Hi, we need a small underwater crawler that vacuums the floors of water tanks while they stay in service. Our cleaning crews send divers now, or drain the tank. I want something that two people can carry up a ladder and drive from the top, so 25 kg at most, and it has to go in through a 600 mm round hatch. Plan on 150 a year.

It works down to 50 m, fully submerged (IP68), in fine grit. Grit that wears the wheel drives must never let water into the electronics. Floors fall up to 5 degrees toward the drain. It should drive at 12 m/min, pull 200 N to drag its lines along, and carry 9 kg of extra gear on its back. The pump stays on the surface. It draws 2.3 l/s at about 0.3 bar of suction through our 38 mm hose, which ends on 1 1/2 inch pipe, 48.3 mm outside. We float the hose, so don't reckon with its weight. Clean a strip at least 250 mm wide, don't let the thing suck itself fast to the floor, and allow for 0.5 kg of muck or tools on the cleaning head. The operator raises and angles the head from the surface.

He also has to see where he is driving and what the head is picking up; camera angles may be set by hand before the dive. Power is on board at 19.2 V, which is what our chargers are for, and I'd like 8 hours on a charge. The line to the surface is our 5 mm tether. When the crawler gets stuck we haul it back by that, with up to 900 N. The stop button up top has to stop all motion even if the software has hung.

The designer's answer:

**What the tank asks for**

At 50 m the water presses with 0.49 MPa. 200 N of pull on a wheel of 82.5 mm radius, shared by two driven wheels, is 8.3 N m each, and 12 m/min is 23 rpm. The tether's 900 N must go into the structure and not into a plug. The suction is the load that is easy to miss. A head of 300 x 110 mm sealed to the floor at 0.3 bar would be held down by about 970 N, far more than the crawler weighs.

**Three wheels, and what they cost**

I compare four fixed wheels with two driven wheels and a caster. With payload the crawler weighs about 31 kg, or 304 N. On a wheelbase of 254 mm, at a friction of 0.7, four wheels must scrub through 0.7 x 304 x 0.127 = 27 N m to turn on the spot. Over a track of 240 mm that takes 9.3 N m a side, nearly all that the drives will have. The caster turns freely, so I take three wheels.

The price is balance. The head hangs ahead of the drive axle and only weight behind the axle balances it. So the weight goes aft: a solid 316 tail block of about 1.2 kg, a solid aluminium caster hub and a steel disc on it.

**Drives that have no shaft seal**

A lip seal on each wheel shaft is short and cheap, but grit wears it, and then the hull floods. I put a closed wall between motor and wheel instead. Ten magnets on a shaft in the dry pull ten in the wheel through an acetal can 2 mm thick. The pressure puts 0.49 x 30 / 2 = 7.4 MPa of hoop stress into it. The coupling should slip at about 18 N m, against 11.2 at the motor's current limit; that estimate needs a test. The wheel turns wet on a polymer bush and an acetal journal bush behind a wiper, so wear there opens no seal.

Once the bushes have worn by 1 mm, though, the wheel's magnet carrier would grind grit into bare acetal. So a cup spun from 0.5 mm stainless sheet is pressed over each can before the can goes into its side cover. It is let into the can, which keeps the 1 mm, and its closed end takes the rub of the polymer bush. At wheel speed the currents that the magnets drive in it cost only about 0.01 W.

Each motor is a 42 mm planetary unit, 127 mm long with its encoder. Two don't fit end to end in a hull 138 mm wide, so they lie side by side, one ahead of the axle and one behind. Gears of 29 and 59 teeth bring each back to the axle. 5 N m and 48 rpm become about 9.8 N m after losses and 23.6 rpm, which is 238 N at the tyres and 12.2 m/min. A small bearing in the side cover steadies the pinion, as the motor's own shaft shouldn't carry the tooth load alone.

**Hull**

The dry room is wider behind its mouth than at it, and two motor tunnels cross it. Milling from a block can't reach that, and 150 a year won't pay for die-casting tools. Both shells are sand cast in A356 round cores, with 5 mm walls, and milled at the faces that seal. I estimate 79 MPa at depth, so between casting and milling they are heat-treated to the T6 temper, with its 165 MPa of yield. They still need a pressure test. The front window is 6 mm acrylic over an opening of 28 x 53 mm: 0.6 x 0.49 x 28² / 6² = 6.4 MPa.

**A head that can't stick**

The head could ride on its own floor wheels, but they would run in the dirt it is collecting. I hang it from two arms and hold its rubber skirt about 3 mm off the floor. Two slots of 83 x 20 mm let water in behind the front skirt. Even with the skirt shut, 2.3 l/s through their 3150 mm² draws about 0.65 kPa, or 19 N on the plate. Plate and brackets are clear polycarbonate and the spigot is clear PVC, so the dirt can be seen moving. Four acetal rollers stand beyond the screw heads, so these don't scrape along a wall.

Lift and tilt use two like screw actuators. A geared motor on the pivot would need current or a brake to hold; an M6 screw locks itself, with a lead angle of 3.4 degrees against a friction angle near 8. 390 N takes about 0.21 of the motor's 0.25 N m. The lift lever is shortest with the head up, about 23 mm, which leaves 9.1 N m. The arch, at some 2.5 kg and 200 mm out, needs 4.9, and 0.5 kg on the head adds 1.3. With the head down and sucking I need about 8.5 N m and have 11.6. At 50 m the water pushes each rod in with 0.49 x 201 = 99 N, which helps to lift the head. Tilt has to push against it and keeps about 7.8 N m at its worst end; head and suction need under 2. The rods do slide through seals, but each actuator is a separate vessel behind a sealed socket, so a worn one doesn't flood the hull.

**Eyes, lines and stop**

A fixed camera looks ahead between two lamps. A second sits in a pod on a mast 305 mm long, which a sprung pin holds in steps of 22 degrees. Seven sockets on the rear shell take charger, tether, lift, tilt, pod and both ends of a safety link. The tether's grip loops through a tab on the tail block, so its plug carries no pull.

Two current loops run in the tether. One holds the main switch on. The stop button opens the other, which puts all four motor bridges to sleep without asking the processor.

**Putting it together**

Window, lamps, motors, gears and side covers go into the front shell first. The tray with battery, board and camera slides in from behind, and the rear shell closes it with four M5 screws. After a vacuum test through the valve's port come wheels, caster, cradle, arch, mast and outside cables. One screw frees a drive wheel, and its worn journal bush can be renewed with the hull still shut.

**Check against the brief**

- Hatch: met. It is 324 mm wide and about 433 high with the mast folded back, a diagonal of 541.
- 25 kg: about 22 kg by adding up the pieces, over my first budget of 19.2. The battery for a full shift makes it 24.2 before the hull grows, so this stays open until it is weighed.
- 50 m: to be tested. Grit and flooding: met only if the journal bush is renewed at 0.5 mm of wear, as the wheel's magnet carrier runs 1 mm clear of the can's stainless sleeve and would in the end rub on it. Bush life to be tested. That isn't "never", which rests on the sleeve: it has to outlast the plastic carrier, and is still to be run in grit with both bushes worn out.
- 12 m/min: not shown. The 12.2 scales the motor's 60 rpm at 24 V straight down to 19.2, but under load the speed falls further, and a battery that runs low takes it below. The loaded speed is to be measured at the lowest battery voltage, and a faster gear pair chosen from it.
- 200 N pull: missed. The motors give 238 N, but the drive wheels carry about 177 N in air, which at 0.7 grips for 124 N. A line that drags at the tether's eye, 236 mm up, also takes 236 / 254 = 0.93 N off them for each newton, which leaves about 75 N. With 9 kg aboard it is about 110, and under water less. Even pulled at floor level, 200 N needs 200 / 0.7 = 286 N on the drive wheels, and 25 kg weigh 245. Can the buyer float the tether too, and what pull is then left?
- Reverse: the caster lifts at about 216 N x 38 mm = 8 N m of wheel torque. The controller holds both wheels to 4 N m together, which is only 48 N. With the mast forward and 0.5 kg on the head I expect it to lift near 4, and under water near 3, so the controller also cuts the drives when its pitch sensor shows the tail rising. That only catches a lift which the 4 N m allow: the limit must come below 3, or weight move aft. To be tested.
- 5 degree floor: missed with the 9 kg aboard. I estimate that it tips at 7 with caster and mast forward and 0.5 kg on the head, and at about 6 with the 9 kg on its back as well. Thin, and to be tested. One degree is too little for starting and braking, so the larger battery named below must sit further aft; how far is to be worked out.
- 9 kg payload: met in strength, 22 N on each of four M5 pads, whose screws yield at about 3 kN even in class A4-50. Balance is missed on a 5 degree floor, as above, and to be tested on a level one.
- Raising and angling the head from the surface: met, through 40 and 30 degrees. 0.5 kg on it: met for lifting, with 6.2 N m needed of 9.1.
- 250 mm strip: met in width, as the plate is 300. Pick-up at its ends is to be tested.
- Hose and sticking: the 48.3 mm pipe fits, and 19 N of suction is within the lift.
- 8 hours: met only for watching. 115 Wh allow 14 W, which means dimmed lamps. Driving and cleaning, I expect about 3 hours, so the shift is missed. It takes about 6 x 8 / 3 = 16 Ah, so 18 Ah with the same 3 Ah cells, if the measured draw bears out the 3 hours: 2.2 kg more and a longer hull. To stay under 25 kg, steel must come out of the tail, where the battery takes over as counterweight.
- 19.2 V: met, by six cells of 3.2 V in series.
- 900 N on the tether: not shown. The tab bends at 19 MPa. The weak spot is the two M5 screws under it. They sit low, and the nearer one sees about 3.3 kN, or 230 MPa. A4-50 yields at 210, so the parts list must call for A4-70, with 450. To be proof-loaded.
- Views: one camera for the way ahead and one for the head. With the head down, the hose's pipe stands some 240 mm in front of the fixed camera and hides about 10 degrees in the middle, so the view ahead is to be tested. Stop: met in the circuit, to be tested with the processor halted and on a 5 degree floor, as the drives have no brake. With payload the slope pulls with 304 x sin 5° = 26 N; if the gearboxes creep under that, a brake must go in.

**A short shift**

The model that follows still lacks the larger battery set further aft. That, the reverse limit, the loaded speed, the tail screws' class and the sleeves' run in grit hold up its release; the pull waits for the buyer's answer.

design.py (build123d, millimetres) builds the pieces and their assembly, and ends with product, the parts list, where each made piece names the folder of its shop programs. Its other words: bodies: what moves as one, the first standing still; joins: how the copies of a body hold; joints: a tree, each at 0 in the pose drawn; loops: pins that close a linkage; couples: gears, screws, belts and cables; rolls: how it runs on the floor; cables: drawn only; order: each copy with the way it comes from, and how far; show: about six seconds of the product at work; along: threaded on before the wire is fixed; yearly: how many are made in a year; spec: the ratings, loads, sizes and flows of such a product; drives: what moves each axis; tools: tool points with their payload. Part 1 of 4:

FILE: design.py
"""Submersible three-wheeled utility crawler with lift arch, vacuum head and camera mast.

x points to the robot's left, y to its tail, z up; the origin lies on the floor under the drive axle.
"""

import functools
import math

from build123d import *


# ---------------------------------------------------------------- standard sizes
PITCH = {2: 0.4, 2.5: 0.45, 3: 0.5, 4: 0.7, 5: 0.8, 6: 1, 8: 1.25, 10: 1.5, 12: 1.5, 16: 1.5, 48: 1.5}
TAP_DRILL = {2: 1.6, 2.5: 2.05, 3: 2.5, 4: 3.3, 5: 4.2, 6: 5, 8: 6.8, 10: 8.5, 12: 10.5, 16: 14.5, 48: 46.5}
CLEAR = {2: 2.3, 2.5: 2.8, 3: 3.4, 4: 4.5, 5: 5.5, 6: 6.6, 8: 9}
SINK = 2.24  # ISO 10642 head over thread
CROSS_HEAD = {4: (9.4, 8.4), 5: (10.4, 9.3)}  # ISO 7046: the countersink's diameter and the head's
CORD, GROOVE_W, GROOVE_D = 1.5, 2, 1.15  # small O-rings and their grooves
BIG_CORD, BIG_GROOVE_W, BIG_GROOVE_D = 2, 2.5, 1.5
WASHER_T, M5_WASHER_T = 1.6, 1  # the first for M8, steel or nylon
SLEEVE_D, SLEEVE_BORE = 8, 5.2  # steel sleeves, clamped by M5 screws, are the journals of the small pivots
LEAD, SEAL_LEAD = 0.5, 0.8  # lead-in chamfers; the second where an O-ring passes
PRINT_PLAY = 0.2  # a side, round printed pieces
WIPER_SHOULDER, WIPER_MOUTH, WIPER_GRIP, WIPER_PRESS = 1.5, 3, 0.4, 0.3  # a wiper's groove is closed by a shoulder; the others are on the diameter
LARGE_WASHERS = {5: (15, 5.3, 1), 8: (24, 8.4, 2)}  # ISO 7093

# ---------------------------------------------------------------- hull
AXLE_Z = 82.5
HULL_HALF, HULL_WALL = 69, 5
CORNER_R, CROWN_R = 22, 177
WAIST_Z, BILGE_Z = 190.7, 128.3  # centres of the section's upper and lower corners
SIDE_LEAN = 1.3  # the sides draw in by this toward the bilge
NOSE_Y, NOSE_R, NOSE_EDGE, BLEND = -77, 119, 8, 4
JOINT_Y, LIP, LIP_L = 92, 7, 8  # lip
SPIGOT_L, SPIGOT_IN, SEAL_IN = 3, 10, 3.6
LUGS, LUG_R = [(67.5, 208), (40, 96)], 7
FRONT_LUG_L, REAR_LUG_L = 12, 9
WINDOW_Z, WINDOW_W, WINDOW_H, WINDOW_T, WINDOW_Y = 171, 52, 76, 6, -71.5
WINDOW_SCREWS = [(s * 21, z) for s in (1, -1) for z in (-32, 0, 32)]
WINDOW_SEAL = (33, 58, 8)
WINDOW_SLEEVE = (4.5, 3.2, 4.5)  # the screws tighten on steel sleeves, so the acrylic bears only the O-ring's 7 MPa under their heads
LAMP_X, LAMP_Z, LAMP_Y, LAMP_D, LAMP_L = 46, 142, -73, 20, 6
BEZEL_W, BEZEL_H, BEZEL_T, BEZEL_SCREW = 22, 36, 2.28, 13.5
DECK_SPOTS, DECK_X = [(-29, 210), (19, 214), (70, 214)], 66  # bosses that carry the links
PAD_X, PAD_YS, PAD_Z = 43, (-31, 70), 222  # pads that carry the cradle
TAPER_Y, TAPER_R, TAIL_Y = 137, 254, 253
ARCH_Y, ARCH_R, TAIL_Z0, TAIL_Z1 = 205, 99, 182.5, 198
ROOM_END = 160
PORT_Y, PORT_Z, PORT_LEAN, PORT_R, PORT_SINK = 180, 213, 14, 12, 1.5
PORT_SPOTS = [(42, 0), (18, 0), (0, 16), (-18, 0), (-42, 0)]  # across, and up their common face; 24 apart for a box spanner
UPRIGHT_PORT = (24, 128, 225)
VALVE_AT, VALVE_THREAD, VALVE_BOSS_R = (-44, 112, 220), 10, 9.5  # relief valve, and port for the vacuum test
SWIVEL_Y, SWIVEL_Z, SWIVEL_BOSS_R, TRAIL = 225, 208, 17.5, 29
SWIVEL_D, SWIVEL_SEAT, SWIVEL_BUSH_L, SWIVEL_FLANGE, SWIVEL_PLAY = 15, 17, 12, (23, 1), 0.3  # two flanged polymer bushes, which run wet; the play is along the pin
TAIL_HALF, TAIL_L, TAIL_TOP, TAIL_COVER_T = 41, 49, 220, 8
TAIL_CORNERS, TAIL_PAD_Z, TAIL_GRIP = (3, 6), 226, 42  # the last is the length under the tail screws' heads
TAIL_SCREWS, TAIL_COVER_SCREWS = (18, 192), (33, 211)
TAB_X, TAB_T, TAB_L, TAB_Z, SHACKLE_AT = 25.5, 8, 19, 244, (10, 236)
TAIL_RIB, TAIL_PAD_HOLES = (6, 25), [(s * 29.5, z) for s in (1, -1) for z in (25, 41)]
TAB_RIB, TAIL_PAD_LOBE, TAIL_PAD_END = (11, 14.5), (18.5, 28, 38), 45  # the inner end of each, then its places aft

# ---------------------------------------------------------------- drives; stations are distances from the centre plane
DRIVE_LEAN, MOTOR_ANGLE = 17.5, 66.5  # the motors lie each side of a line that leans back from the axle
MODULE, PINION_TEETH, GEAR_TEETH, BACKLASH = 1.25, 29, 59, 0.1
CENTRES = MODULE * (PINION_TEETH + GEAR_TEETH) / 2
MOTOR_AT = (-CENTRES * math.sin(math.radians(MOTOR_ANGLE)), CENTRES * math.cos(math.radians(MOTOR_ANGLE)))
FLANGE_R, LOBE_R, BELLY_R, TUBE_R = 50, 35, 23, 30
POCKET_R, MOUTH_R, MOUTH_X, COVER_SEAL = 38.8, 22.5, 70, (41.5, 26)  # the flange's mouth is milled, round the gear and round the motors, and the seal runs outside it
WEB_X, PLATE_T, FLANGE_IN, POCKET_X, GEAR_X, GEAR_W = 54, 6.35, 62.5, 67, 68, 9
FLANGE_X, COVER_T, COVER_RECESS, CAN_X, BOSS_X, BOSS_D = 76, 6, 2.5, 81, 97, 77.7
COVER_SCREWS = [(s * x, y) for s in (1, -1) for x, y in ((70.2, -1.7), (73.1, 42.7), (26, 52.7), (24, -39))]
COVER_DOWELS = [(0, 52.7), (0, -45.8)]
PLATE_SCREWS, PLATE_DOWEL = [(-13, 28), (13, 28)], (0, 36)
MOTOR_D, MOTOR_BOSS, MOTOR_PCD, MOTOR_SHAFT, MOTOR_L, ENCODER = 42, 25, 32, 8, 117, (28, 10)
PINION_X, PINION_SCREW_X, DRIVE_FLAT, GEAR_RECESS = 60.8, 64.2, 7, (63, 4.5)
GUARD_GAP, GUARD_WALL, GUARD_GRIP, GUARD_SCREWS = 1, 1.2, 3.2, [(-22, 17), (3, 17)]
STEADY_X, STEADY, STEADY_PAD = 78, (12, 18, 4), 2.2  # a 6701 bearing in the side cover takes 220 of the pinion's 300 N off the motor's shaft
STEADY_SEAT = STEADY[1] + 0.25  # the bearing finds its place on the pinion, up to 0.12 off centre, and retaining compound sets it there
PLATE_CLIP, BEARING_CLIP, CLIP_GROOVE = 9.6, 11.5, 1.1  # DIN 471 grooves
SHAFT_D, SHAFT_PILOT, SHAFT_X0, SHAFT_X1 = 12, 10, 46, 152.8
ROTOR_D, ROTOR_SPIGOT, ROTOR_PCD, BEARING_OD, BEARING_W = 45, 28, 38, 24, 6  # 6901 bearings
ROTOR_BORE, ROTOR_HOLLOW = 21, (37, 23, 55)  # the hollow's diameter and its ends from the gear's face
MAGNET_X, MAGNET_L, POLES, POLE_ARC, POCKET_ARC = 99.5, 30, 10, 30, 31.2
INNER_MAGNET_T, OUTER_MAGNET_T, RING_BORE, RING_D = 5, 4, 74, 81
CAGE_RIM, CAGE_T, CARRIER_END = 1.5, 4, 2  # the rim is also the depth of the epoxy over the wheel's magnets
CARRIER_BORE, CARRIER_D, DOGS, DOG_PCD, DOG_D, DOG_L = 63, 85, 6, 74, 7, 6
JOURNAL_D, JOURNAL_PCD, JOURNAL_PLAY, WHEEL_WIPER, FLUSH_PCD, FLUSH_D = 104, 94, 0.3, (84, 3), 44, 10
CAN_BORE, CAN_D, CAN_SEAT, CAN_FLOOR, CAN_END = 56, 61, 66, 133.5, 139.5
CAN_SLEEVE_T = 0.5  # a stainless cup let into the can, whose diameter and end are taken over it
HUB_X0, WEB_IN, HUB_X1, HUB_D = 86.5, 140.8, 152.5, 124
TYRE_X, TYRE_W, RIBS, TREAD_DEPTH, TREAD_GAP, TYRE_SHOULDER = 92, 56, 44, 3.5, 5, 4
DISC_D, DISC_HOLE, DISC_PCD, DRIVE_DISC_T, CASTER_DISC_T = 112, 30, 90, 9.53, 6.35
DISH_D, DISH_DEPTH, DISH_BOSS_R, DISH_FILLET = 105, 7.5, 5.5, 5.8
TYRE_STRETCH, PEGS, PEG_D, PEG_L = 1.5, 8, 10, 3  # on its rim the tread grows by 0.6 in radius; pegs in the rim's holes take the torque and the side load
RETAINER_D, RETAINER_T = 26, 5
WHEEL_TURN = {1: 29, -1: 10, 0: -18}  # how the disc screws stand on the left, right and caster wheel

# ---------------------------------------------------------------- caster
FORK_T, FORK_R, FORK_W, FORK_X, FORK_Z, FORK_NECK = 7.94, 15, 48, -44, 178.5, 14  # it stands 5 clear of the fitted tyre
CASTER_HUB = (-33.5, 21.7)

# ---------------------------------------------------------------- inside the hull, all
TRAY_Z, TRAY_T, TRAY_HALF, TRAY_Y0, TRAY_Y1 = 145, 1.9, 60, -38, 82
TRAY_SCREW = (55, 135)
BATTERY, BATTERY_Y, TIE_YS = (82, 135, 54), -27, (5, 55)  # 12 cells 26650, 6S2P
STOP_HALF, STOP_Z, STOP_GAP = 30, 186, 3  # the camera post and a lip behind the battery are its end stops
FOAM, FOAM_X, FOAM_Z, FOAM_T = (16, 32), 22, 168, {"front": 12, "rear": 4}  # two pads on each stop, squeezed by a quarter
LEAD_TIE, MOTOR_LEAD_D, SOCKET_LEAD_D, MOTOR_TIE_X, MOTOR_TIE_ANGLE = (3.6, 1.2), 4, 3, 30, 45
BOARD, BOARD_R, BOARD_Y, STANDOFF_L = (84, 88, 1.6), 3, 34, 8
BOARD_HOLES = [(sx * 37.5, sy * 39.5) for sx in (1, -1) for sy in (1, -1)]
PH_H, XH_H, MICRO_FIT_H, XT30_L = 8, 9.8, 17.6, 26  # mated plugs: JST PH, JST XH and Micro-Fit 3.0 stand on the board, the battery's XT30PW lies on it and looks aft
BATTERY_PLUG = (-25, 31)
BOARD_PLUGS = {"charge": (-37, 29.5, MICRO_FIT_H), "tilt": (-10, 39, PH_H), "lift": (5.5, 39, PH_H), "tether": (23, 39, PH_H), "link": (2, 32, PH_H), "pod": (12, 32, PH_H),
               "right drive": (-20, -16, MICRO_FIT_H), "left drive": (21, -24, MICRO_FIT_H),
               "left lamp": (-22, -39, XH_H), "camera": (-7, -39, PH_H), "leak": (7, -39, PH_H), "right lamp": (22, -39, XH_H)}
DRIVERS, GAP_PAD = {"right": (-20, -5), "left": (21, -13)}, (16, 7)  # pads lead the drive bridges' heat, 2.4 W each at the rated torque, into the tray
CAMERA_D, CAMERA_L, CAMERA_SCREW = 28, 20, 9.5

# ---------------------------------------------------------------- lift arch
RAIL_X, RAIL_T, RAIL_TOP, RAIL_END, RAIL_KNEE, FOOT_X, FOOT_T = 26, 10, 258, 98, -38, 50, 7
EAR_X, EAR_KNEE, EAR_R = 81.5, -112, 13
RAIL_HOLES = [(y, 249) for y in (-48, -18, 48)]  # for accessories
RAIL_SPOT_D, RAIL_SPOT_X = 6, 43  # a spot face starts the drill for the first of them, on the slant
LIFT_PIVOT, LIFT_PIN = (-133, 224), (-120, 251)
ARM_X, ARM_T = 74, 6.35
BRIDGE_T, BRIDGE_LEAN, BRIDGE_SCREWS = 12.7, -5.5, (-55.5, -25)
HEAD_PIVOT, HEAD_TILT = (-340, 140.5), 34
CROSS_D, CROSS_SEAT, CROSS_JOURNAL, CROSS_BORE = 25.4, 23, 22, 17

# ---------------------------------------------------------------- actuators: z runs toward the rod from the joint of the flanges
TUBE_D, ACT_FLANGE_D, ACT_FLANGE_T, ACT_PCD, ACT_SCREWS = 28, 40, 4, 34, 6
BARREL_L, CASE_L, ACT_BORE, ACT_SEAT = 56.5, 100, 22.5, 24
CASE_FLOOR, ACT_SOCKET, ACT_PLUG, COIL_R = 7, (10.5, 3.8, 4.5), (9, 2.6, 5), 9.5  # a room 15 long behind the encoder takes its plug and a coil of the cable's cores
MOUNT_Z0, MOUNT_Z1, MOUNT_FLANGE_T, ACT_MOTOR_PCD, ACT_MOTOR_L, ACT_ENCODER, SET_SCREW_Z = -20, 6.5, 1.5, 17, 53.7, (20, 4), -12.5
THRUST_D, THRUST_T, THRUST_WEB = 12, 4.5, (-0.5, 2)  # a thrust bearing on each side of the mount's web
NUT_Z, NUT_L, NUT_STUD, STROKE_OUT = 20, 7, 12.5, 15
BUFFER, BUFFER_T = (22, 13), {"lift": 5, "tilt": 2}  # on the lead nut's back, it lands on the mount's screw heads, clear of the turning bearing nut
ROD_BUSH, ROD_WIPER, ROD_SEAL_DEPTH = (18, 5.5), (22, 3), 1.7  # outside diameters and lengths
ROD_D, ROD_END_Z, EYE_Z = 16, 115.5, 131
ROD_LEADS, ROD_LEAD_ANGLE, ROD_LEAD_R = (1, 3), 18, 0.5  # lead-ins for the O-ring to ISO 3601-2, at the foot and at the tip, which also opens the wiper
LIFT_COLLAR_HALF, TILT_COLLAR_HALF, COLLAR_T, COLLAR_R = 25.5, 20.5, 12, 18
LIFT_COLLAR_Z, TILT_COLLAR_Z = -77, -14.5
TILT_X, TILT_AIM, HORN = -101, 21.3, (-17, 36.5)
YOKE_SCREWS, YOKE_FOOT_R, YOKE_EYE_R, TRUNNION_BUSH_L = [(-21.5, -14), (-21.5, -30)], 5.5, 9, 6  # up and along the tilt actuator from its trunnions

# ---------------------------------------------------------------- vacuum head: x across, y back, z up from its pivot
HEAD_W, HEAD_L, HEAD_T, HEAD_R, HEAD_Y, HEAD_TOP = 300, 110, 12.7, 26, -26, -41
SKIRT_T, SKIRT_H, STRIP_T, STRIP_PITCH, SIDE_PITCH = 2, 25.4, 1.52, 30, 18
ROLLER_AT, ROLLER_D, ROLLER_T, REBATE = (137.5, 44), 42, 8, 5  # the rollers stand 1.9 beyond the screw heads at the sides, and 3.4 at the front
BRACKET_X, BRACKET_T, BRACKET_R, BRACKET_SCREW, BUSH_D = 90.3, 12.7, 24, 14, 26
HORN_X, HORN_T, HORN_R = 106, 7, 8.5
SPIGOT_Y, SPIGOT_D, SPIGOT_BORE, SPIGOT_TOP = -41, 53.975, 44, 70
# Two slots behind the front skirt let water in onto the floor. With the skirt shut, 2.3 l/s through their 3150 mm2 draw 0.65 kPa, 19 N on the plate
RELIEF, RELIEF_AT = (83, 20), (71.5, -57)
PIPE_D, PIPE_BORE, PIPE_Z0, PIPE_Z1 = 48.3, 40.9, 23, 112  # 1 1/2 inch schedule 40 pipe, for a 38 mm suction hose
PIPE_THREAD, THREAD_RELIEF = 48, 3.5  # M48 x 1.5 below the band holds the coupling in the spigot
BAND_Z, BAND_W, BAND_T, BAND_BORE, BAND_SEAT, BAND_ROOM = 43, 16, 1.4, 44.2, 1.8, 0.5
BEAD_T, BEAD_W, BEAD_IN = 2.4, 3, 3  # the band seals by two beads, which the gap of 1.9 squeezes by 20 %

# ---------------------------------------------------------------- mast and pod
MAST_PIVOT, MAST_LEAN, MAST_L = (-47, 203), 27, 305
BAR_X, BAR_T, BAR_W, BAR_R, CRANK_AT, CRANK_ANGLE, CRANK_IN = 70, 3.42, 25.4, 4.5, 247, 42, 34
BAR_PAIRS, BRACE_SCREWS, BRACE_SCREW_Y = (78, 130, 234), (163, 213), -3
BRACE_Z0, BRACE_Z1, BRACE_T, BRACE_FLANGE, BRACE_TAB = 157, 219, 1.52, 19, (25, 29)
INDEX_R, INDEX_STEP, INDEX_THREAD, INDEX_PIN, INDEX_TRAVEL = 24, 22, 10, 5, 5
LINK_Z0, LINK_Z1, LINK_GUSSET = 208, 223, (-28, 203.5, -21)
POD_DIP, POD_D, POD_SPIGOT, POD_PCD, POD_SCALLOP = 14, 58, 40, 46, 7
POD_FLAT, POD_SEAM, POD_FACE, POD_WEB = 12, 22, 64.5, 28
POD_RING_D, POD_RING_T, POD_RING_PCD, GLASS_D, GLASS_T = 32, 1.52, 26, 21, 3
POD_HALF = BAR_X - CRANK_IN - WASHER_T
POD_GLAND, GLAND_BACK = 26, 3.5  # the gland lies behind the pivot, which leaves 2.5 of metal to the wet screw hole over it

# ---------------------------------------------------------------- places
SIDES = (1, -1)
SUB = Mode.SUBTRACT
BASE = (Align.CENTER, Align.CENTER, Align.MIN)
FLIP = Rot(180, 0, 0)


def polar(r, angle, at=(0, 0)):
    return at[0] + r * math.cos(math.radians(angle)), at[1] + r * math.sin(math.radians(angle))


def facing(at, way, x_dir=None):
    """The place at a point whose z looks along way."""
    return Location(Plane(origin=at, x_dir=x_dir, z_dir=way))


def across(side, x, y, z):
    """A place x from the centre plane on that side, looking outward."""
    return facing((side * x, y, z), (side, 0, 0), (0, side, 0))


def up(z):
    return Pos(0, 0, z)


def ring_of(d, count, z=0, start=0):
    return [Pos(*polar(d / 2, start + 360 * k / count), z) for k in range(count)]


DRIVE = {s: Pos(0, 0, AXLE_Z) * Rot(-DRIVE_LEAN, 0, 0) * across(s, 0, 0, 0) for s in SIDES}
MOTOR = {s: DRIVE[s] * Pos(*MOTOR_AT, WEB_X) for s in SIDES}
MESH = MOTOR_ANGLE + 90  # from the axle toward the motor
PINION = {s: MOTOR[s] * Rot(0, 0, MESH + 180 + 180 / PINION_TEETH) for s in SIDES}
ROTOR = {s: DRIVE[s] * Rot(0, 0, MESH) for s in SIDES}
WHEEL = {s: DRIVE[s] * Rot(0, 0, WHEEL_TURN[s]) for s in SIDES}
CASTER = across(1, 0, SWIVEL_Y + TRAIL, AXLE_Z) * Rot(0, 0, WHEEL_TURN[0])
SWIVEL = Pos(0, SWIVEL_Y, 0)
SWIVEL_SEATS = [SWIVEL * up(TAIL_Z0) * FLIP, SWIVEL * up(SWIVEL_Z)]
WINDOW = facing((0, WINDOW_Y, WINDOW_Z), (0, -1, 0), (1, 0, 0))
LAMPS = [facing((s * LAMP_X, LAMP_Y, LAMP_Z), (0, -1, 0), (1, 0, 0)) for s in SIDES]
JOINT = facing((0, JOINT_Y, 0), (0, -1, 0), (1, 0, 0))
TAIL = facing((0, TAIL_Y, 0), (0, 1, 0), (-1, 0, 0))  # z runs aft from the rear shell's end, y up
PORT_FACE = Pos(0, PORT_Y, PORT_Z) * Rot(PORT_LEAN - 90, 0, 0)
LEANING_PORTS = [PORT_FACE * Pos(x, -rise, 0) for x, rise in PORT_SPOTS]
UPRIGHT_PORTS = [Pos(s * UPRIGHT_PORT[0], *UPRIGHT_PORT[1:]) for s in SIDES]
PORTS = [*LEANING_PORTS, *UPRIGHT_PORTS]
VALVE = Pos(*VALVE_AT)
BOARD_AT = Pos(0, BOARD_Y, TRAY_Z + TRAY_T - STANDOFF_L) * Rot(0, 180, 0)  # its parts hang down
HEAD = Pos(0, *HEAD_PIVOT) * Rot(-HEAD_TILT, 0, 0)
BRIDGE = Pos(0, *LIFT_PIN) * Rot(BRIDGE_LEAN, 0, 0)
LIFTER = Pos(0, *LIFT_PIN) * Rot(90, 0, 0) * up(-EYE_Z)
TILTER = Pos((HEAD * Pos(TILT_X, *HORN)).position) * Rot(90 + TILT_AIM, 0, 0) * up(-EYE_Z)
ACTUATORS = (LIFTER, TILTER)
LIFT_TRUNNION, TILT_TRUNNION = (LIFTER * up(LIFT_COLLAR_Z)).position, (TILTER * up(TILT_COLLAR_Z)).position
MAST = Pos(0, *MAST_PIVOT) * Rot(-MAST_LEAN, 0, 0)
POD = Pos((MAST * up(MAST_L)).position) * Rot(90 + POD_DIP, 0, 0)
ROLLERS = [(sx * ROLLER_AT[0], HEAD_Y + sy * ROLLER_AT[1]) for sx in SIDES for sy in (-1, 1)]
STRIP_Z = HEAD_TOP - HEAD_T / 2
LONG_EDGES = [facing((0, HEAD_Y + s * HEAD_L / 2, STRIP_Z), (0, s, 0), (-s, 0, 0)) for s in (-1, 1)]
SHORT_EDGES = [across(s, HEAD_W / 2, HEAD_Y, STRIP_Z) for s in SIDES]
LONG_HOLES, SHORT_HOLES = [(k - 3.5) * STRIP_PITCH for k in range(8)], [-SIDE_PITCH, 0, SIDE_PITCH]
EDGE_HOLES = [e * Pos(x, 0, 0) for edges, xs in ((LONG_EDGES, LONG_HOLES), (SHORT_EDGES, SHORT_HOLES)) for e in edges for x in xs]


# ---------------------------------------------------------------- sketches and holes that many pieces use
def turned(*points):
    """Half a section through (radius, z), to be revolved about Z."""
    return Plane.XZ * Face(Wire.make_polygon([Vector(r, z) for r, z in points]))


def outline(*corners):
    """A polygon through (x, y), or (x, y, radius) where a corner is rounded."""
    with BuildSketch(mode=Mode.PRIVATE) as sketch:
        Polygon(*[c[:2] for c in corners], align=None)
        for x, y, r in (c for c in corners if len(c) > 2):
            fillet(sketch.vertices().sort_by_distance((x, y, 0))[0], r)
    face = sketch.face()
    return face if face.normal_at().Z > 0 else -face


def wrap(*circles):
    """The outline of a band drawn anticlockwise round circles (x, y, radius)."""
    pairs = list(zip(circles, circles[1:] + circles[:1]))
    normals = [math.degrees(math.atan2(b[1] - a[1], b[0] - a[0]) - math.acos((a[2] - b[2]) / math.dist(a[:2], b[:2]))) for a, b in pairs]
    edges = []
    for k, (a, b) in enumerate(pairs):
        start, end = normals[k - 1], normals[k - 1] + (normals[k] - normals[k - 1]) % 360
        edges.append(Edge.make_three_point_arc(*(polar(a[2], t, a) for t in (start, (start + end) / 2, end))))
        edges.append(Edge.make_line(polar(a[2], end, a), polar(b[2], end, b)))
    return Face(Wire(edges))


def rounded(width, height, radius):
    return outline(*((sx * width / 2, sy * height / 2, radius) for sx, sy in ((1, 1), (-1, 1), (-1, -1), (1, -1))))


def track(path, width=GROOVE_W):
    """An O-ring groove's outline; path(d) is its centre line moved outward by d."""
    return Face(path(width / 2).outer_wire(), [path(-width / 2).outer_wire()])


def between(face, z0, z1, place=Location(), mode=Mode.ADD):
    """Extrudes a flat outline from z0 to z1 of a place."""
    return extrude(place * up(z0) * face, amount=z1 - z0, dir=Plane(place).z_dir, mode=mode)


def rod(d, z0, z1, mode=Mode.ADD):
    with Locations(up(z0)):
        Cylinder(d / 2, z1 - z0, align=BASE, mode=mode)


def block(x0, x1, y0, y1, z0, z1, mode=Mode.ADD):
    with Locations(((x0 + x1) / 2, (y0 + y1) / 2, (z0 + z1) / 2)):
        Box(abs(x1 - x0), abs(y1 - y0), abs(z1 - z0), mode=mode)


def drill(places, *points):
    add([place * Solid.revolve(turned(*points), 360, Axis.Z) for place in places], mode=SUB)


def hole(places, d, depth):
    drill(places, (0, 0), (d / 2, 0), (d / 2, -depth), (0, -depth))


def tapped(places, m, depth):
    """A blind thread; the tap drill goes two pitches further."""
    r, floor = TAP_DRILL[m] / 2, -depth - 2 * PITCH[m]
    drill(places, (0, 0), (m / 2, 0), (m / 2, -depth), (r, -depth), (r, floor), (0, floor - r * math.tan(math.radians(20))))


def sunk(places, m, depth, cross=False):
    """A clearance hole, countersunk for ISO 10642, or for the cross-recessed ISO 7046."""
    d = CROSS_HEAD[m][0] if cross else SINK * m
    drill(places, (0, 0), (d / 2, 0), (CLEAR[m] / 2, (CLEAR[m] - d) / 2), (CLEAR[m] / 2, -depth), (0, -depth))


def lead_in(places, d, size=LEAD):
    drill(places, (0, 0), (d / 2 + size, 0), (d / 2, -size), (0, -size))


def at(points, z=0, place=Location()):
    return [place * Pos(x, y, z) for x, y in points]


def groove(d, z, width=GROOVE_W, depth=GROOVE_D):
    """Points of a groove round a diameter d, centred on z, going up; a negative depth for one in a bore."""
    return (d / 2, z - width / 2), (d / 2 - depth, z - width / 2), (d / 2 - depth, z + width / 2), (d / 2, z + width / 2)


def tube(d, bore, z0, z1):
    with BuildPart() as part:
        revolve(turned((bore / 2, z0), (d / 2, z0), (d / 2, z1), (bore / 2, z1)), Axis.Z)
    return part.part


# ================================================================ hull
def hull_section(half=HULL_HALF, inset=0):
    """The hull across its length: crowned top and bottom, four round corners."""
    r, big, lean = CORNER_R - inset, CROWN_R - inset, -math.degrees(math.atan(SIDE_LEAN / (WAIST_Z - BILGE_Z)))
    top, low = (half - CORNER_R, WAIST_Z), (half - CORNER_R - SIDE_LEAN, BILGE_Z)
    a, b = (math.degrees(math.acos(c[0] / (big - r))) for c in (top, low))
    crown, keel = (0, polar(r - big, a, top)[1] + big), (0, polar(r - big, -b, low)[1] - big)
    upper, lower = [polar(r, t, top) for t in (lean, (lean + a) / 2, a)], [polar(r, t, low) for t in (-b, (lean - b) / 2, lean)]
    other = lambda points: [(-x, z) for x, z in reversed(points)]
    arc = Edge.make_three_point_arc
    return Face(Wire([Edge.make_line(lower[2], upper[0]), arc(*upper), arc(upper[2], crown, other(upper)[0]), arc(*other(upper)),
                      Edge.make_line(other(upper)[2], other(lower)[0]), arc(*other(lower)), arc(other(lower)[2], keel, lower[0]), arc(*lower)]))


def lobes(axle_r, motor_r):
    """An outline round the axle and both motors."""
    return wrap((0, 0, axle_r), (-MOTOR_AT[0], MOTOR_AT[1], motor_r), (*MOTOR_AT, motor_r))


def mouth(inset=0):
    """The opening in a side flange."""
    with BuildSketch(mode=Mode.PRIVATE) as opening:
        Circle(POCKET_R - inset)
        add(lobes(BELLY_R - HULL_WALL - inset, MOUTH_R - inset))
    return opening.face()


def oval(width, height):
    """A four-arc oval."""
    r = 0.36 * width
    c = height / 2 - r
    big = (c * c + width * width / 4 - r * r) / (width - 2 * r)
    x, y = polar(r, math.degrees(math.atan2(c, big - width / 2)), (0, c))
    arc = Edge.make_three_point_arc
    return Face(Wire([arc((x, -y), (width / 2, 0), (x, y)), arc((x, y), (0, height / 2), (-x, y)), arc((-x, y), (-width / 2, 0), (-x, -y)), arc((-x, -y), (0, -height / 2), (x, -y))]))


def window_path(d=0):
    return rounded(WINDOW_SEAL[0] + 2 * d, WINDOW_SEAL[1] + 2 * d, WINDOW_SEAL[2] + d)


def window_seat():
    return rounded(WINDOW_W + 0.6, WINDOW_H + 0.6, 7.3)


def lamp_boss():
    return oval(BEZEL_W + 4, BEZEL_H + 4)


def plate_seat():
    return wrap((0, 0, 13), (13, 32, 9), (-13, 32, 9))


def main_seal_path(d=0):
    return hull_section(inset=SEAL_IN - d)


def lugs(z0, z1):
    """The four bolt lugs at the joint, each tied back into the wall."""
    for s in SIDES:
        for (x, z), (dx, dz) in zip(LUGS, ((-11, -3), (-3, 14))):
            between(wrap((s * x, z, LUG_R), (s * (x + dx), z + dz, LUG_R + 2)), z0, z1, JOINT)


def lug_places(y):
    return [facing((s * x, y, z), (0, 1, 0)) for x, z in LUGS for s in SIDES]


@functools.cache
def front_skin():
    """The front shell's outside."""
    with BuildPart() as flange:
        between(lobes(FLANGE_R, LOBE_R), FLANGE_IN, FLANGE_X)
        fillet(flange.edges().group_by(Axis.Z)[0], 4)
    with BuildPart() as skin:
        between(hull_section(), 0, JOINT_Y - NOSE_Y + 5, JOINT)
        with Locations((0, NOSE_Y + NOSE_R, WINDOW_Z)):
            Cylinder(NOSE_R, 200, mode=Mode.INTERSECT)
        fillet(skin.faces().sort_by(Axis.Y)[0].edges(), NOSE_EDGE)
        between(lobes(BELLY_R, TUBE_R), -FLANGE_X, FLANGE_X, DRIVE[1])
        fillet(skin.edges(Select.NEW), BLEND)
        block(-HULL_HALF - 4, HULL_HALF + 4, -200, 200, 0, 300, Mode.INTERSECT)
        add([DRIVE[s] * flange.part for s in SIDES])
        lugs(0, FRONT_LUG_L)
        for lamp in LAMPS:
            between(lamp_boss(), -22, 0, lamp)
        for s in SIDES:
            between(wrap((0, 0, 11.5), (0, -6, 11.8)), 48, BAR_X - WASHER_T, across(s, 0, *MAST_PIVOT))
            for boss in DECK_SPOTS:
                between(wrap((0, 0, 5.5), (0, -18, 7)), 20, DECK_X, across(s, 0, *boss))
            with Locations([(s * PAD_X, y, PAD_Z - 12) for y in PAD_YS]):
                Cone(7.6, 7, 12, align=BASE)
    return skin.part


@functools.cache
def front_room():
    """The dry room of the front shell, with its bosses, ledges and webs."""
    with BuildPart() as room:
        between(hull_section(inset=HULL_WALL), LIP_L, JOINT_Y - NOSE_Y, JOINT)
        with Locations((0, NOSE_Y + NOSE_R, WINDOW_Z)):
            Cylinder(NOSE_R - HULL_WALL - 1, 200, mode=Mode.INTERSECT)
        between(rounded(WINDOW_W + 5, WINDOW_H + 5, 9), -11, 5, WINDOW, SUB)
        for lamp in LAMPS:
            between(oval(BEZEL_W + 8, BEZEL_H + 4), -13, 5, lamp, SUB)
        for s in SIDES:
            with Locations(across(s, 0, *MAST_PIVOT)):
                rod(16, 49, HULL_HALF, SUB)
            with Locations(across(s, 0, *DECK_SPOTS[0])):
                rod(11, 47, HULL_HALF, SUB)
            with Locations([(s * PAD_X, y, 0) for y in PAD_YS]):
                rod(13, 205, PAD_Z, SUB)
            block(s * 51, s * HULL_HALF, -12, TRAY_Y1 - 5, TRAY_Z - 7, TRAY_Z, SUB)  # ledge under the tray
            between(wrap((s * TRAY_SCREW[0], TRAY_SCREW[1], 5.6), (s * 62, TRAY_SCREW[1], 6)), JOINT_Y - TRAY_Y1 + 5, JOINT_Y - TRAY_Y1 + 16, JOINT, SUB)
            with Locations(facing((s * TRAY_SCREW[0], TRAY_Y1, TRAY_SCREW[1]), (0, 1, 0))):
                rod(10, -6, 0, SUB)
        between(hull_section(inset=LIP), -1, LIP_L, JOINT)
        between(lobes(BELLY_R - HULL_WALL, TUBE_R - HULL_WALL), -MOUTH_X, MOUTH_X, DRIVE[1])
        between(window_path(-2.5), -12, 8, WINDOW)
        for s in SIDES:
            between(mouth(), POCKET_X, FLANGE_X + 1, DRIVE[s])
            with Locations(DRIVE[s]):
                block(-26, 26, -25, 53, WEB_X - 10, WEB_X - 2, SUB)  # web that carries the motor plate
                block(-26, 26, 47.5, 53, WEB_X - 2, POCKET_X, SUB)
            between(plate_seat(), WEB_X - 2, WEB_X, DRIVE[s], SUB)
    return room.part


@functools.cache
def make_front_shell():
    with BuildPart() as shell:
        add(front_skin())
        add(front_room(), mode=SUB)
        between(window_seat(), 0, 10, WINDOW, SUB)
        between(track(window_path), -GROOVE_D, 0, WINDOW, SUB)
        tapped(at(WINDOW_SCREWS, 0, WINDOW), 3, 6.5)
        hole(LAMPS, LAMP_D + 0.2, LAMP_L + GROOVE_D)
        hole(LAMPS, 6, 16)
        tapped([lamp * Pos(0, s * BEZEL_SCREW, 0) for lamp in LAMPS for s in SIDES], 2.5, 4.5)
        hole(lug_places(JOINT_Y)[:2], 5, FRONT_LUG_L)
        tapped(lug_places(JOINT_Y)[2:], 5, 8.5)
        tapped([facing((s * TRAY_SCREW[0], TRAY_Y1, TRAY_SCREW[1]), (0, 1, 0)) for s in SIDES], 4, 9.5)
        for s in SIDES:
            tapped(at(COVER_SCREWS, FLANGE_X, DRIVE[s]), 4, 7.5)
            hole(at(COVER_DOWELS, FLANGE_X, DRIVE[s]), 2.98, 7)
            hole(at(PLATE_SCREWS, WEB_X, DRIVE[s]), 5, 10)
            hole(at([PLATE_DOWEL], WEB_X, DRIVE[s]), 3.98, 10)
            hole([DRIVE[s] * up(WEB_X)], SHAFT_PILOT, 10)
            hole([DRIVE[s] * up(WEB_X)], 18, 2.5)  # room for the shaft's circlip
            tapped([across(s, BAR_X - WASHER_T, *MAST_PIVOT)], 8, 11)
            tapped([across(s, DECK_X, *boss) for boss in DECK_SPOTS], 4, 11)
            tapped([Pos(s * PAD_X, y, PAD_Z) for y in PAD_YS], 5, 10.5)
    return shell.part


def tapering(inset, y1):
    """The rear shell's body, narrowing toward the tail."""
    ys = [JOINT_Y + (TAIL_Y + 3 - JOINT_Y) * k / 7 for k in range(8)]
    half = lambda y: HULL_HALF - TAPER_R + math.sqrt(TAPER_R**2 - max(y - TAPER_Y, 0) ** 2)
    with BuildPart() as body:
        loft([JOINT * up(JOINT_Y - y) * hull_section(half(y), inset) for y in ys])
        split(bisect_by=Plane.XZ.offset(-y1), keep=Keep.TOP)
        with Locations(across(1, 0, ARCH_Y, TAIL_Z0 - ARCH_R)):  # arch over the caster
            rod(2 * (ARCH_R + inset), -100, 100, SUB)
        block(-100, 100, ARCH_Y, TAIL_Y + 10, 0, TAIL_Z0 + inset, SUB)
    return body.part


@functools.cache
def rear_skin():
    with BuildPart() as skin:
        add(tapering(0, TAIL_Y))
        arch = skin.faces().filter_by(GeomType.CYLINDER) + skin.faces().filter_by(Axis.Z)
        fillet([e for e in arch.edges() if e.bounding_box().size.Y > 0.5], BLEND)
        for port, (_, rise) in zip(LEANING_PORTS, PORT_SPOTS):
            between(wrap((0, 0, PORT_R), (0, 14 + rise, PORT_R + 1)), -52 - 1.6 * rise, PORT_SINK + 1, port)
        _, y, z = (PORT_FACE * up(PORT_SINK)).position
        step, foot = polar(70, 90 + PORT_LEAN, (y, z)), (y + (z - TAIL_Z1) * math.tan(math.radians(PORT_LEAN)), TAIL_Z1)
        between(outline((foot[0], foot[1], 3), (TAIL_Y + 10, TAIL_Z1), (TAIL_Y + 10, step[1]), (step[0], step[1])), -100, 100, across(1, 0, 0, 0), SUB)
        lugs(-REAR_LUG_L, 0)
        with Locations([port * up(-12) for port in UPRIGHT_PORTS]):
            Cone(13.6, 12.4, 12, align=BASE)
        with Locations(VALVE * up(-12)):
            Cone(VALVE_BOSS_R + 1, VALVE_BOSS_R, 12, align=BASE)
        revolve(SWIVEL * turned((0, TAIL_Z1 - 1), (26, TAIL_Z1 - 1), (SWIVEL_BOSS_R + 0.2, SWIVEL_Z - 2), (SWIVEL_BOSS_R, SWIVEL_Z), (0, SWIVEL_Z)), Axis((0, SWIVEL_Y, 0), (0, 0, 1)))
        between(outline((-3.5, TAIL_Z1 - 1), (3.5, TAIL_Z1 - 1), (2.5, 207), (-2.5, 207)), JOINT_Y - TAIL_Y, JOINT_Y - SWIVEL_Y - 12, JOINT)
        between(hull_section(inset=LIP + 0.1), 0, SPIGOT_L, JOINT)
    return skin.part


@functools.cache
def rear_room():
    """The dry room of the rear shell."""
    with BuildPart() as room:
        add(tapering(HULL_WALL, ROOM_END))
        fillet(room.faces().filter_by(GeomType.CYLINDER).edges().filter_by(lambda e: e.bounding_box().size.Y > 0.5), 3)
        block(-100, 100, 0, JOINT_Y + 6, 0, 250, SUB)
        between(hull_section(inset=SPIGOT_IN), -6, SPIGOT_L + 1, JOINT)
        for port, (_, rise) in zip(LEANING_PORTS[::2], PORT_SPOTS[::2]):  # room for the sockets' leads
            between(wrap((0, 0, 6.5), (0, 10 + rise, 7)), -48 - 1.6 * rise, -17.5, port)
    return room.part


@functools.cache
def make_rear_shell():
    with BuildPart() as shell:
        add(rear_skin())
        add(rear_room(), mode=SUB)
        between(track(main_seal_path, BIG_GROOVE_W), -BIG_GROOVE_D, 0, JOINT, SUB)
        hole(lug_places(JOINT_Y + REAR_LUG_L), CLEAR[5], REAR_LUG_L)
        hole(UPRIGHT_PORTS, 16, 15)  # M16 x 1.5 for the sockets
        hole([port * up(5) for port in LEANING_PORTS], 2 * PORT_R + 1, 5)  # spot faces
        tapped(LEANING_PORTS, 16, 13)
        hole(LEANING_PORTS, 10, 24)  # way for the leads
        hole([VALVE], VALVE_THREAD, 15)
        hole(SWIVEL_SEATS[:1], SWIVEL_SEAT, SWIVEL_Z - TAIL_Z0)
        lead_in(SWIVEL_SEATS, SWIVEL_SEAT)
        tapped([facing((s * TAIL_SCREWS[0], TAIL_Y, TAIL_SCREWS[1]), (0, 1, 0)) for s in SIDES], 5, 10)
    return shell.part


def make_window():
    with BuildPart() as window:
        between(rounded(WINDOW_W, WINDOW_H, 7), 0, WINDOW_T)
        chamfer(window.edges().group_by(Axis.Z)[-1], 1)
        hole(at(WINDOW_SCREWS, WINDOW_T), WINDOW_SLEEVE[0] + 0.2, WINDOW_T)
        hole(at(WINDOW_SCREWS, WINDOW_T), 6.4, WINDOW_T - WINDOW_SLEEVE[2])
    return window.part


def bezel_flat():
    with BuildSketch() as flat:
        add(oval(BEZEL_W, BEZEL_H))
        Circle(8.5, mode=SUB)
    return flat.face()


def make_lamp_bezel():
    with BuildPart() as bezel:
        between(bezel_flat(), 0, BEZEL_T)
        sunk(at([(0, s * BEZEL_SCREW) for s in SIDES], BEZEL_T), 2.5, BEZEL_T)
    return bezel.part


def tail_section(inset=0):
    x, z0, z1 = TAIL_HALF - inset, TAIL_Z0 + inset, TAIL_TOP - inset
    return outline((x, z0, TAIL_CORNERS[0]), (x, z1, TAIL_CORNERS[1]), (-x, z1, TAIL_CORNERS[1]), (-x, z0, TAIL_CORNERS[0]))


def tail_pad(side):
    """The pad for a tail lamp, which runs on under the shackle's tab to its rib; y runs aft."""
    (rib, rib_y), (lobe, y0, y1), outer, r = TAB_RIB, TAIL_PAD_LOBE, TAB_X + TAB_T, 3.3
    corners = [(outer, 0), (outer, TAIL_PAD_END, 3), (TAB_X, TAIL_PAD_END, 3), (TAB_X, y1, r), (lobe, y1, r), (lobe, y0, r), (TAB_X, y0, r), (TAB_X, TAB_L, r), (rib, TAB_L), (rib, rib_y), (TAB_X, rib_y, r), (TAB_X, 0)]
    return outline(*[(side * c[0], *c[1:]) for c in corners])


def make_tail_block():
    """Solid stainless steel: it anchors the tether, and is the counterweight to the head."""
    r, length = TAIL_RIB[0] / 2, TAIL_RIB[1]
    with BuildPart() as tail:
        between(tail_section(), 0, TAIL_L)
        between(outline((r, 0), (r, length, r - 0.5), (-r, length, r - 0.5), (-r, 0)), -TAIL_PAD_Z, 1 - TAIL_TOP, Location(Plane.XZ))
        for s in SIDES:
            block(s * TAB_X, s * (TAB_X + TAB_T), TAIL_TOP - 1, TAB_Z, 0, TAB_L)  # tabs for a shackle
            between(tail_pad(s), -TAIL_PAD_Z, 1 - TAIL_TOP, Location(Plane.XZ))
        for d, depth in ((CLEAR[5], TAIL_L), (10, TAIL_L - TAIL_GRIP)):
            hole(at([(s * TAIL_SCREWS[0], TAIL_SCREWS[1]) for s in SIDES], TAIL_L), d, depth)
        hole(at([(s * TAIL_COVER_SCREWS[0], TAIL_COVER_SCREWS[1]) for s in SIDES], TAIL_L), CLEAR[5], TAIL_L)
        hole([across(1, TAIL_HALF, SHACKLE_AT[1], SHACKLE_AT[0])], 5, 2 * TAIL_HALF)
        tapped([facing((x, TAIL_PAD_Z, z), (0, 1, 0)) for x, z in TAIL_PAD_HOLES], 2.5, 4)
    return tail.part


def make_tail_cover():
    with BuildPart() as cover:
        between(tail_section(1), 0, TAIL_COVER_T)
        chamfer(cover.edges().group_by(Axis.Z)[-1], 2)
        hole(at([(s * TAIL_COVER_SCREWS[0], TAIL_COVER_SCREWS[1]) for s in SIDES], TAIL_COVER_T), 5, TAIL_COVER_T)
    return cover.part


# ================================================================ inside the hull, all
TRAY_BEND = TRAY_T + 0.1
TRAY_TAB, LIP_Y = (TRAY_SCREW[0] - 8, TRAY_SCREW[1] - 6.5), BATTERY_Y + BATTERY[1] + STOP_GAP
LIP_HOLE = 7  # two, in line with the camera's screws: the driver passes them, and then the tie round the sockets' leads
TIE_X = BATTERY[0] / 2 + 1
BOARD_SPOTS = [(x, BOARD_Y + y) for x, y in BOARD_HOLES]


def tray_floor():
    """The tray's flat part; the camera post rises at its front and the lip at its back, and a tab hangs on each side."""
    y0, y1 = TRAY_Y0 + TRAY_T + TRAY_BEND, TRAY_Y1 - TRAY_BEND
    half = [(STOP_HALF, y0), (STOP_HALF, y0 + 4, 3), (TRAY_HALF, -14, 3), (TRAY_HALF, y1), (TRAY_TAB[0], y1), (TRAY_TAB[0], y1 - 4, 1.5), (STOP_HALF, y1 - 4, 3), (STOP_HALF, LIP_Y - TRAY_BEND)]
    with BuildSketch() as floor:
        add(outline(*half, *[(-c[0], *c[1:]) for c in reversed(half)]))
        with Locations([(s * TIE_X, y) for s in SIDES for y in TIE_YS]):
            SlotOverall(9, 3, rotation=90, mode=SUB)
    return floor.face()


def elbow(radius, thickness):
    """A quarter bend's section about the origin, in the first quadrant."""
    with BuildSketch(mode=Mode.PRIVATE) as bend:
        Circle(radius + thickness)
        Circle(radius, mode=SUB)
        Rectangle(radius + thickness, radius + thickness, align=Align.MIN, mode=Mode.INTERSECT)
    return bend.face()


def make_tray():
    side, bend = across(1, 0, 0, 0), elbow(TRAY_BEND, TRAY_T)
    with BuildPart() as tray:
        between(tray_floor(), 0, TRAY_T)
        for y, centre, turn, d in ((TRAY_Y0, TRAY_Y0 + TRAY_T + TRAY_BEND, 180, CLEAR[3]), (LIP_Y, LIP_Y - TRAY_BEND, 270, LIP_HOLE)):
            between(Pos(centre, TRAY_T + TRAY_BEND) * Rot(0, 0, turn) * bend, -STOP_HALF, STOP_HALF, side)
            block(-STOP_HALF, STOP_HALF, y, y + TRAY_T, TRAY_T + TRAY_BEND, STOP_Z - TRAY_Z)
            hole([facing((s * CAMERA_SCREW, y, WINDOW_Z - TRAY_Z), (0, -1, 0)) for s in SIDES], d, TRAY_T)
        for s in SIDES:
            between(Pos(TRAY_Y1 - TRAY_BEND, -TRAY_BEND) * bend, *sorted((s * TRAY_TAB[0], s * TRAY_HALF)), side)
            block(s * TRAY_TAB[0], s * TRAY_HALF, TRAY_Y1, TRAY_Y1 + TRAY_T, TRAY_TAB[1] - TRAY_Z, -TRAY_BEND)
            hole([facing((s * TRAY_SCREW[0], TRAY_Y1, TRAY_SCREW[1] - TRAY_Z), (0, -1, 0))], CLEAR[4], TRAY_T)
        hole(at(BOARD_SPOTS, TRAY_T), 4.2, TRAY_T)  # for the clinch standoffs
    return tray.part


def make_controller_board():
    with BuildPart() as board:
        between(rounded(*BOARD[:2], BOARD_R), 0, BOARD[2])
        hole(at(BOARD_HOLES, BOARD[2]), 3.2, BOARD[2])
    return board.part

# ================================================================ drives: z runs outward along the axle
def teeth(count):
    """An involute spur gear's outline, 20 degrees, with a tooth on +X."""
    pitch_r = MODULE * count / 2
    base, tip, root = pitch_r * math.cos(math.radians(20)), pitch_r + MODULE, pitch_r - 1.25 * MODULE
    involute = lambda r: math.tan(a := math.acos(min(base / r, 1))) - a
    half = lambda r: math.degrees((math.pi * MODULE / 2 - BACKLASH / 2) / (2 * pitch_r) + involute(pitch_r) - involute(r))
    edges = []
    for k in range(count):
        middle, after = 360 * k / count, 360 * (k + 1) / count
        rise, fall = ([polar(r, middle + s * half(r)) for r in (root, pitch_r, tip)] for s in (-1, 1))
        edges += [Edge.make_three_point_arc(*rise), Edge.make_line(rise[2], fall[2]), Edge.make_three_point_arc(*fall[::-1]), Edge.make_line(fall[0], polar(root, after - half(root)))]
    return Face(Wire(edges))


def make_motor_plate():
    with BuildPart() as plate:
        between(wrap((0, 0, 13), (13, 31, 9), (-6, 36, 8), (*MOTOR_AT, MOUTH_R - 1)), 0, PLATE_T)
        hole([up(PLATE_T)], SHAFT_PILOT, PLATE_T)
        hole(at([MOTOR_AT], PLATE_T), MOTOR_BOSS + 0.1, PLATE_T)
        hole([Pos(*MOTOR_AT) * p for p in ring_of(MOTOR_PCD, 4, PLATE_T, 45)], CLEAR[4], PLATE_T)
        hole(at(PLATE_SCREWS, PLATE_T), CLEAR[5], PLATE_T)
        hole(at([PLATE_DOWEL], PLATE_T), 4.03, PLATE_T)
        hole(at(GUARD_SCREWS, PLATE_T), 3, PLATE_T)
    return plate.part


PINION_L, PINION_HUB, PINION_PILOT = STEADY_X + STEADY[2] - PINION_X, 22, 6
PINION_FACE = (GEAR_X - 0.5 - PINION_X, GEAR_X + GEAR_W + 0.5 - PINION_X)


def pinion_blank(journal=STEADY[0] - 0.01):
    r, hub, tip, (z0, z1), shoulder = PINION_PILOT / 2, PINION_HUB / 2, MODULE * (PINION_TEETH + 2) / 2, PINION_FACE, STEADY_X - PINION_X
    return Plane.XZ * outline((r + 1.5, 0), (hub - LEAD, 0), (hub, LEAD), (hub, z0, 0.8), (tip, z0), (tip, z1 - LEAD), (tip - LEAD, z1), (6.8, z1), (6.8, shoulder), (journal / 2, shoulder),
                              (journal / 2, PINION_L - LEAD), (journal / 2 - LEAD, PINION_L), (r, PINION_L), (r, 1.5))


def pinion_bore():
    """The motor's shaft with its flat, which carries the torque."""
    r, flat = MOTOR_SHAFT / 2 + 0.02, DRIVE_FLAT - MOTOR_SHAFT / 2 + 0.02
    y = math.sqrt(r * r - flat * flat)
    return Face(Wire([Edge.make_line((flat, -y), (flat, y)), Edge.make_three_point_arc((flat, y), (-r, 0), (flat, -y))]))


def make_pinion():
    with BuildPart() as pinion:
        revolve(pinion_blank(), Axis.Z)
        between(teeth(PINION_TEETH), 0, PINION_L, mode=Mode.INTERSECT)
        between(pinion_bore(), 0, PINION_L, mode=SUB)
        hole([facing((PINION_HUB / 2, 0, PINION_SCREW_X - PINION_X), (1, 0, 0))], 4, PINION_HUB / 2)  # set screw
    return pinion.part


def gear_blank():
    r, tip, (recess, depth) = ROTOR_SPIGOT / 2, MODULE * (GEAR_TEETH + 2) / 2, GEAR_RECESS
    return turned((r, depth), (recess / 2 - 2, depth), (recess / 2, depth - 2), (recess / 2, 0), (tip - LEAD, 0), (tip, LEAD), (tip, GEAR_W), (r + LEAD, GEAR_W), (r, GEAR_W - LEAD))


def make_gear():
    with BuildPart() as gear:
        revolve(gear_blank(), Axis.Z)
        between(teeth(GEAR_TEETH), 0, GEAR_W, mode=Mode.INTERSECT)
        sunk([p * FLIP for p in ring_of(ROTOR_PCD, 4, GEAR_RECESS[1])], 4, GEAR_W)
    return gear.part


GUARD_X, SHAFT_COLLAR = WEB_X + PLATE_T, 15


def make_gear_guard():
    """Shuts gear and pinion off from the leads; its rim stands between the gear and the other motor's encoder."""
    gear_r, pinion_r = (MODULE * (count + 2) / 2 + GUARD_GAP for count in (GEAR_TEETH, PINION_TEETH))
    other, floor, top = (-MOTOR_AT[0], MOTOR_AT[1]), GEAR_X - GUARD_GAP, FLANGE_X - 0.5
    with BuildPart() as guard:
        between(lobes(BELLY_R - HULL_WALL - GUARD_GAP, MOUTH_R - 2 * PRINT_PLAY), GUARD_X, top)
        with Locations(other):
            rod(MOTOR_D - 1, top, top + COVER_RECESS)  # the rim goes on into the side cover's recess
            rod(MOTOR_D + 2 * GUARD_GAP, GUARD_X, MOTOR_L - WEB_X + GUARD_GAP, SUB)
        with BuildSketch(Plane.XY.offset(GUARD_X)):  # bay for the encoder and its lead
            with Locations(other):
                Circle(other[0] * 2 / 3)
            Circle(gear_r + GUARD_WALL, mode=SUB)
        extrude(amount=CAN_X - GUARD_X, mode=SUB)
        rod(2 * gear_r, floor, CAN_X, SUB)
        hole(at([MOTOR_AT], top), 2 * pinion_r, top - GUARD_X)
        hole([up(floor)], SHAFT_COLLAR + 2 * PRINT_PLAY, floor - GUARD_X)
        hole(at(PLATE_SCREWS, floor), 10, floor - GUARD_X)
        for d, bottom in ((CLEAR[3], GUARD_X), (6.5, GUARD_X + GUARD_GRIP)):
            hole(at(GUARD_SCREWS, floor), d, floor - bottom)
    return guard.part


CAGE_X, ROTOR_END = MAGNET_X - CAGE_RIM, MAGNET_X + MAGNET_L + CAGE_RIM
SHAFT_SEAL_X = (CAN_FLOOR + CAN_END) / 2


def make_fixed_shaft():
    d, r, collar = SHAFT_D - 0.02, SHAFT_PILOT / 2, WEB_X + PLATE_T
    with BuildPart() as shaft:
        revolve(turned((0, SHAFT_X0), (r - LEAD, SHAFT_X0), (r - 0.01, SHAFT_X0 + LEAD), *groove(2 * r - 0.02, WEB_X - CLIP_GROOVE / 2, CLIP_GROOVE, r - 0.01 - PLATE_CLIP / 2)[:3], (r + 0.015, WEB_X), (r + 0.015, collar),
                       (SHAFT_COLLAR / 2, collar), (SHAFT_COLLAR / 2, GEAR_X), (d / 2, GEAR_X), *groove(d, ROTOR_END + CLIP_GROOVE / 2, CLIP_GROOVE, (d - BEARING_CLIP) / 2),
                       (d / 2, SHAFT_X1 - SEAL_LEAD), (d / 2 - SEAL_LEAD, SHAFT_X1), (0, SHAFT_X1)), Axis.Z)
        tapped([up(SHAFT_X1)], 6, 12.5)
    return shaft.part


def make_hollow_shaft():
    """Turns round the fixed shaft and carries the inner magnets."""
    seat, spigot, drum, length, step = BEARING_OD / 2 - 0.005, ROTOR_SPIGOT / 2 - 0.015, ROTOR_D / 2, ROTOR_END - GEAR_X, CAGE_X - GEAR_X
    with BuildPart() as shaft:
        revolve(turned((seat + LEAD, 0), (spigot - LEAD, 0), (spigot, LEAD), (spigot, GEAR_W), (drum + 2, GEAR_W), (drum + 2, step), (drum, step), (drum, length - LEAD), (drum - LEAD, length),
                       (seat + LEAD, length), (seat, length - LEAD), (seat, length - BEARING_W), (ROTOR_BORE / 2, length - BEARING_W), (ROTOR_BORE / 2, BEARING_W), (seat, BEARING_W), (seat, LEAD)), Axis.Z)
        rod(*ROTOR_HOLLOW, SUB)
        tapped([p * FLIP for p in ring_of(ROTOR_PCD, 4, GEAR_W)], 4, 9)
    return shaft.part


def sectors(r0, r1, z0, z1, start, arc, mode=Mode.ADD):
    """A sector of a ring at each pole."""
    sector = Solid.revolve(turned((r0, z0), (r1, z0), (r1, z1), (r0, z1)), arc, Axis.Z)
    add([Rot(0, 0, start + 360 * k / POLES) * sector for k in range(POLES)], mode=mode)


def make_magnet_cage():
    """Spaces the inner magnets, which are laid into its windows from outside."""
    r, length = ROTOR_D / 2, ROTOR_END - CAGE_X
    with BuildPart() as cage:
        rod(2 * (r + CAGE_T), 0, length)
        rod(2 * (r + PRINT_PLAY), 0, length, SUB)
        sectors(r, r + INNER_MAGNET_T, CAGE_RIM - PRINT_PLAY, length - CAGE_RIM + PRINT_PLAY, -POCKET_ARC / 2, POCKET_ARC, SUB)
    return cage.part


def cover_seal_path(d=0):
    return lobes(COVER_SEAL[0] + d, COVER_SEAL[1] + d)


def steady_pad():
    return wrap((0, 0, BOSS_D / 2 + 1), (*MOTOR_AT, 13))


def make_side_cover():
    boss, seat = BOSS_X - FLANGE_X, STEADY_X + STEADY[2] - FLANGE_X
    with BuildPart() as cover:
        between(lobes(FLANGE_R, LOBE_R), 0, COVER_T)
        between(steady_pad(), COVER_T, COVER_T + STEADY_PAD)
        rod(BOSS_D, COVER_T, boss)  # the wheel's inner journal
        chamfer(cover.edges().group_by(Axis.Z)[-1], LEAD)
        with BuildSketch() as recess:  # room for the gears
            Circle(POCKET_R)
            with Locations(MOTOR_AT, (-MOTOR_AT[0], MOTOR_AT[1])):
                Circle(21)
            fillet([v for v in recess.vertices() if abs(math.hypot(v.X, v.Y) - POCKET_R) < 0.01 and abs(math.hypot(abs(v.X) + MOTOR_AT[0], v.Y - MOTOR_AT[1]) - 21) < 0.01], 2)
        extrude(amount=COVER_RECESS, mode=SUB)
        with Locations(MOTOR_AT):
            rod(STEADY_SEAT, 0, seat + 0.5, SUB)
        rod(CAN_BORE + 1, 0, boss, SUB)
        rod(CAN_SEAT, CAN_X - FLANGE_X, boss, SUB)
        chamfer([e for e in cover.edges().group_by(Axis.Z)[-1] if abs(e.radius - CAN_SEAT / 2) < 0.01], 1)
        between(track(cover_seal_path), 0, GROOVE_D, mode=SUB)
        hole(at(COVER_SCREWS, COVER_T), CLEAR[4], COVER_T)
        hole(at(COVER_DOWELS, COVER_T), 3.03, COVER_T)
    return cover.part


CAN_SEAL_X = CAN_X + 6


def make_can():
    """The fixed wall between the two magnet rings."""
    seat, wall, base, end = CAN_SEAT + 0.08, CAN_D / 2 - CAN_SLEEVE_T + 0.04, BOSS_X - CAN_X - 0.5, CAN_END - CAN_SLEEVE_T - CAN_X
    with BuildPart() as can:
        revolve(turned((CAN_BORE / 2 + LEAD, 0), (seat / 2 - LEAD, 0), (seat / 2, 1), *groove(seat, CAN_SEAL_X - CAN_X, BIG_GROOVE_W, BIG_GROOVE_D + 0.04), (seat / 2, base), (wall, base),
                       (wall, end - 1.5), (wall - 1.5, end), (SHAFT_D / 2, end), *groove(SHAFT_D, SHAFT_SEAL_X - CAN_X, depth=-GROOVE_D)[::-1],
                       (SHAFT_D / 2, CAN_FLOOR - CAN_X + 0.3), (SHAFT_D / 2 + 0.3, CAN_FLOOR - CAN_X), (CAN_BORE / 2, CAN_FLOOR - CAN_X), (CAN_BORE / 2, LEAD)), Axis.Z)
    return can.part


def make_can_sleeve():
    """Guards the can from a wheel with worn bushes; the wheel's polymer bush runs against its closed end."""
    r, t, way_r, end = CAN_D / 2, CAN_SLEEVE_T, SHAFT_D / 2 + 0.5, CAN_END - BOSS_X
    with BuildPart() as sleeve:
        revolve(Plane.XZ * outline((r - t, 0), (r - t, end - t, 1.5), (way_r, end - t), (way_r, end), (r, end, 1.5 + t), (r, 0)), Axis.Z)
    return sleeve.part


TROUGH = (RING_D + 2 * PRINT_PLAY, RING_BORE - 2 * (OUTER_MAGNET_T + PRINT_PLAY))  # in the carrier, round ring and magnets
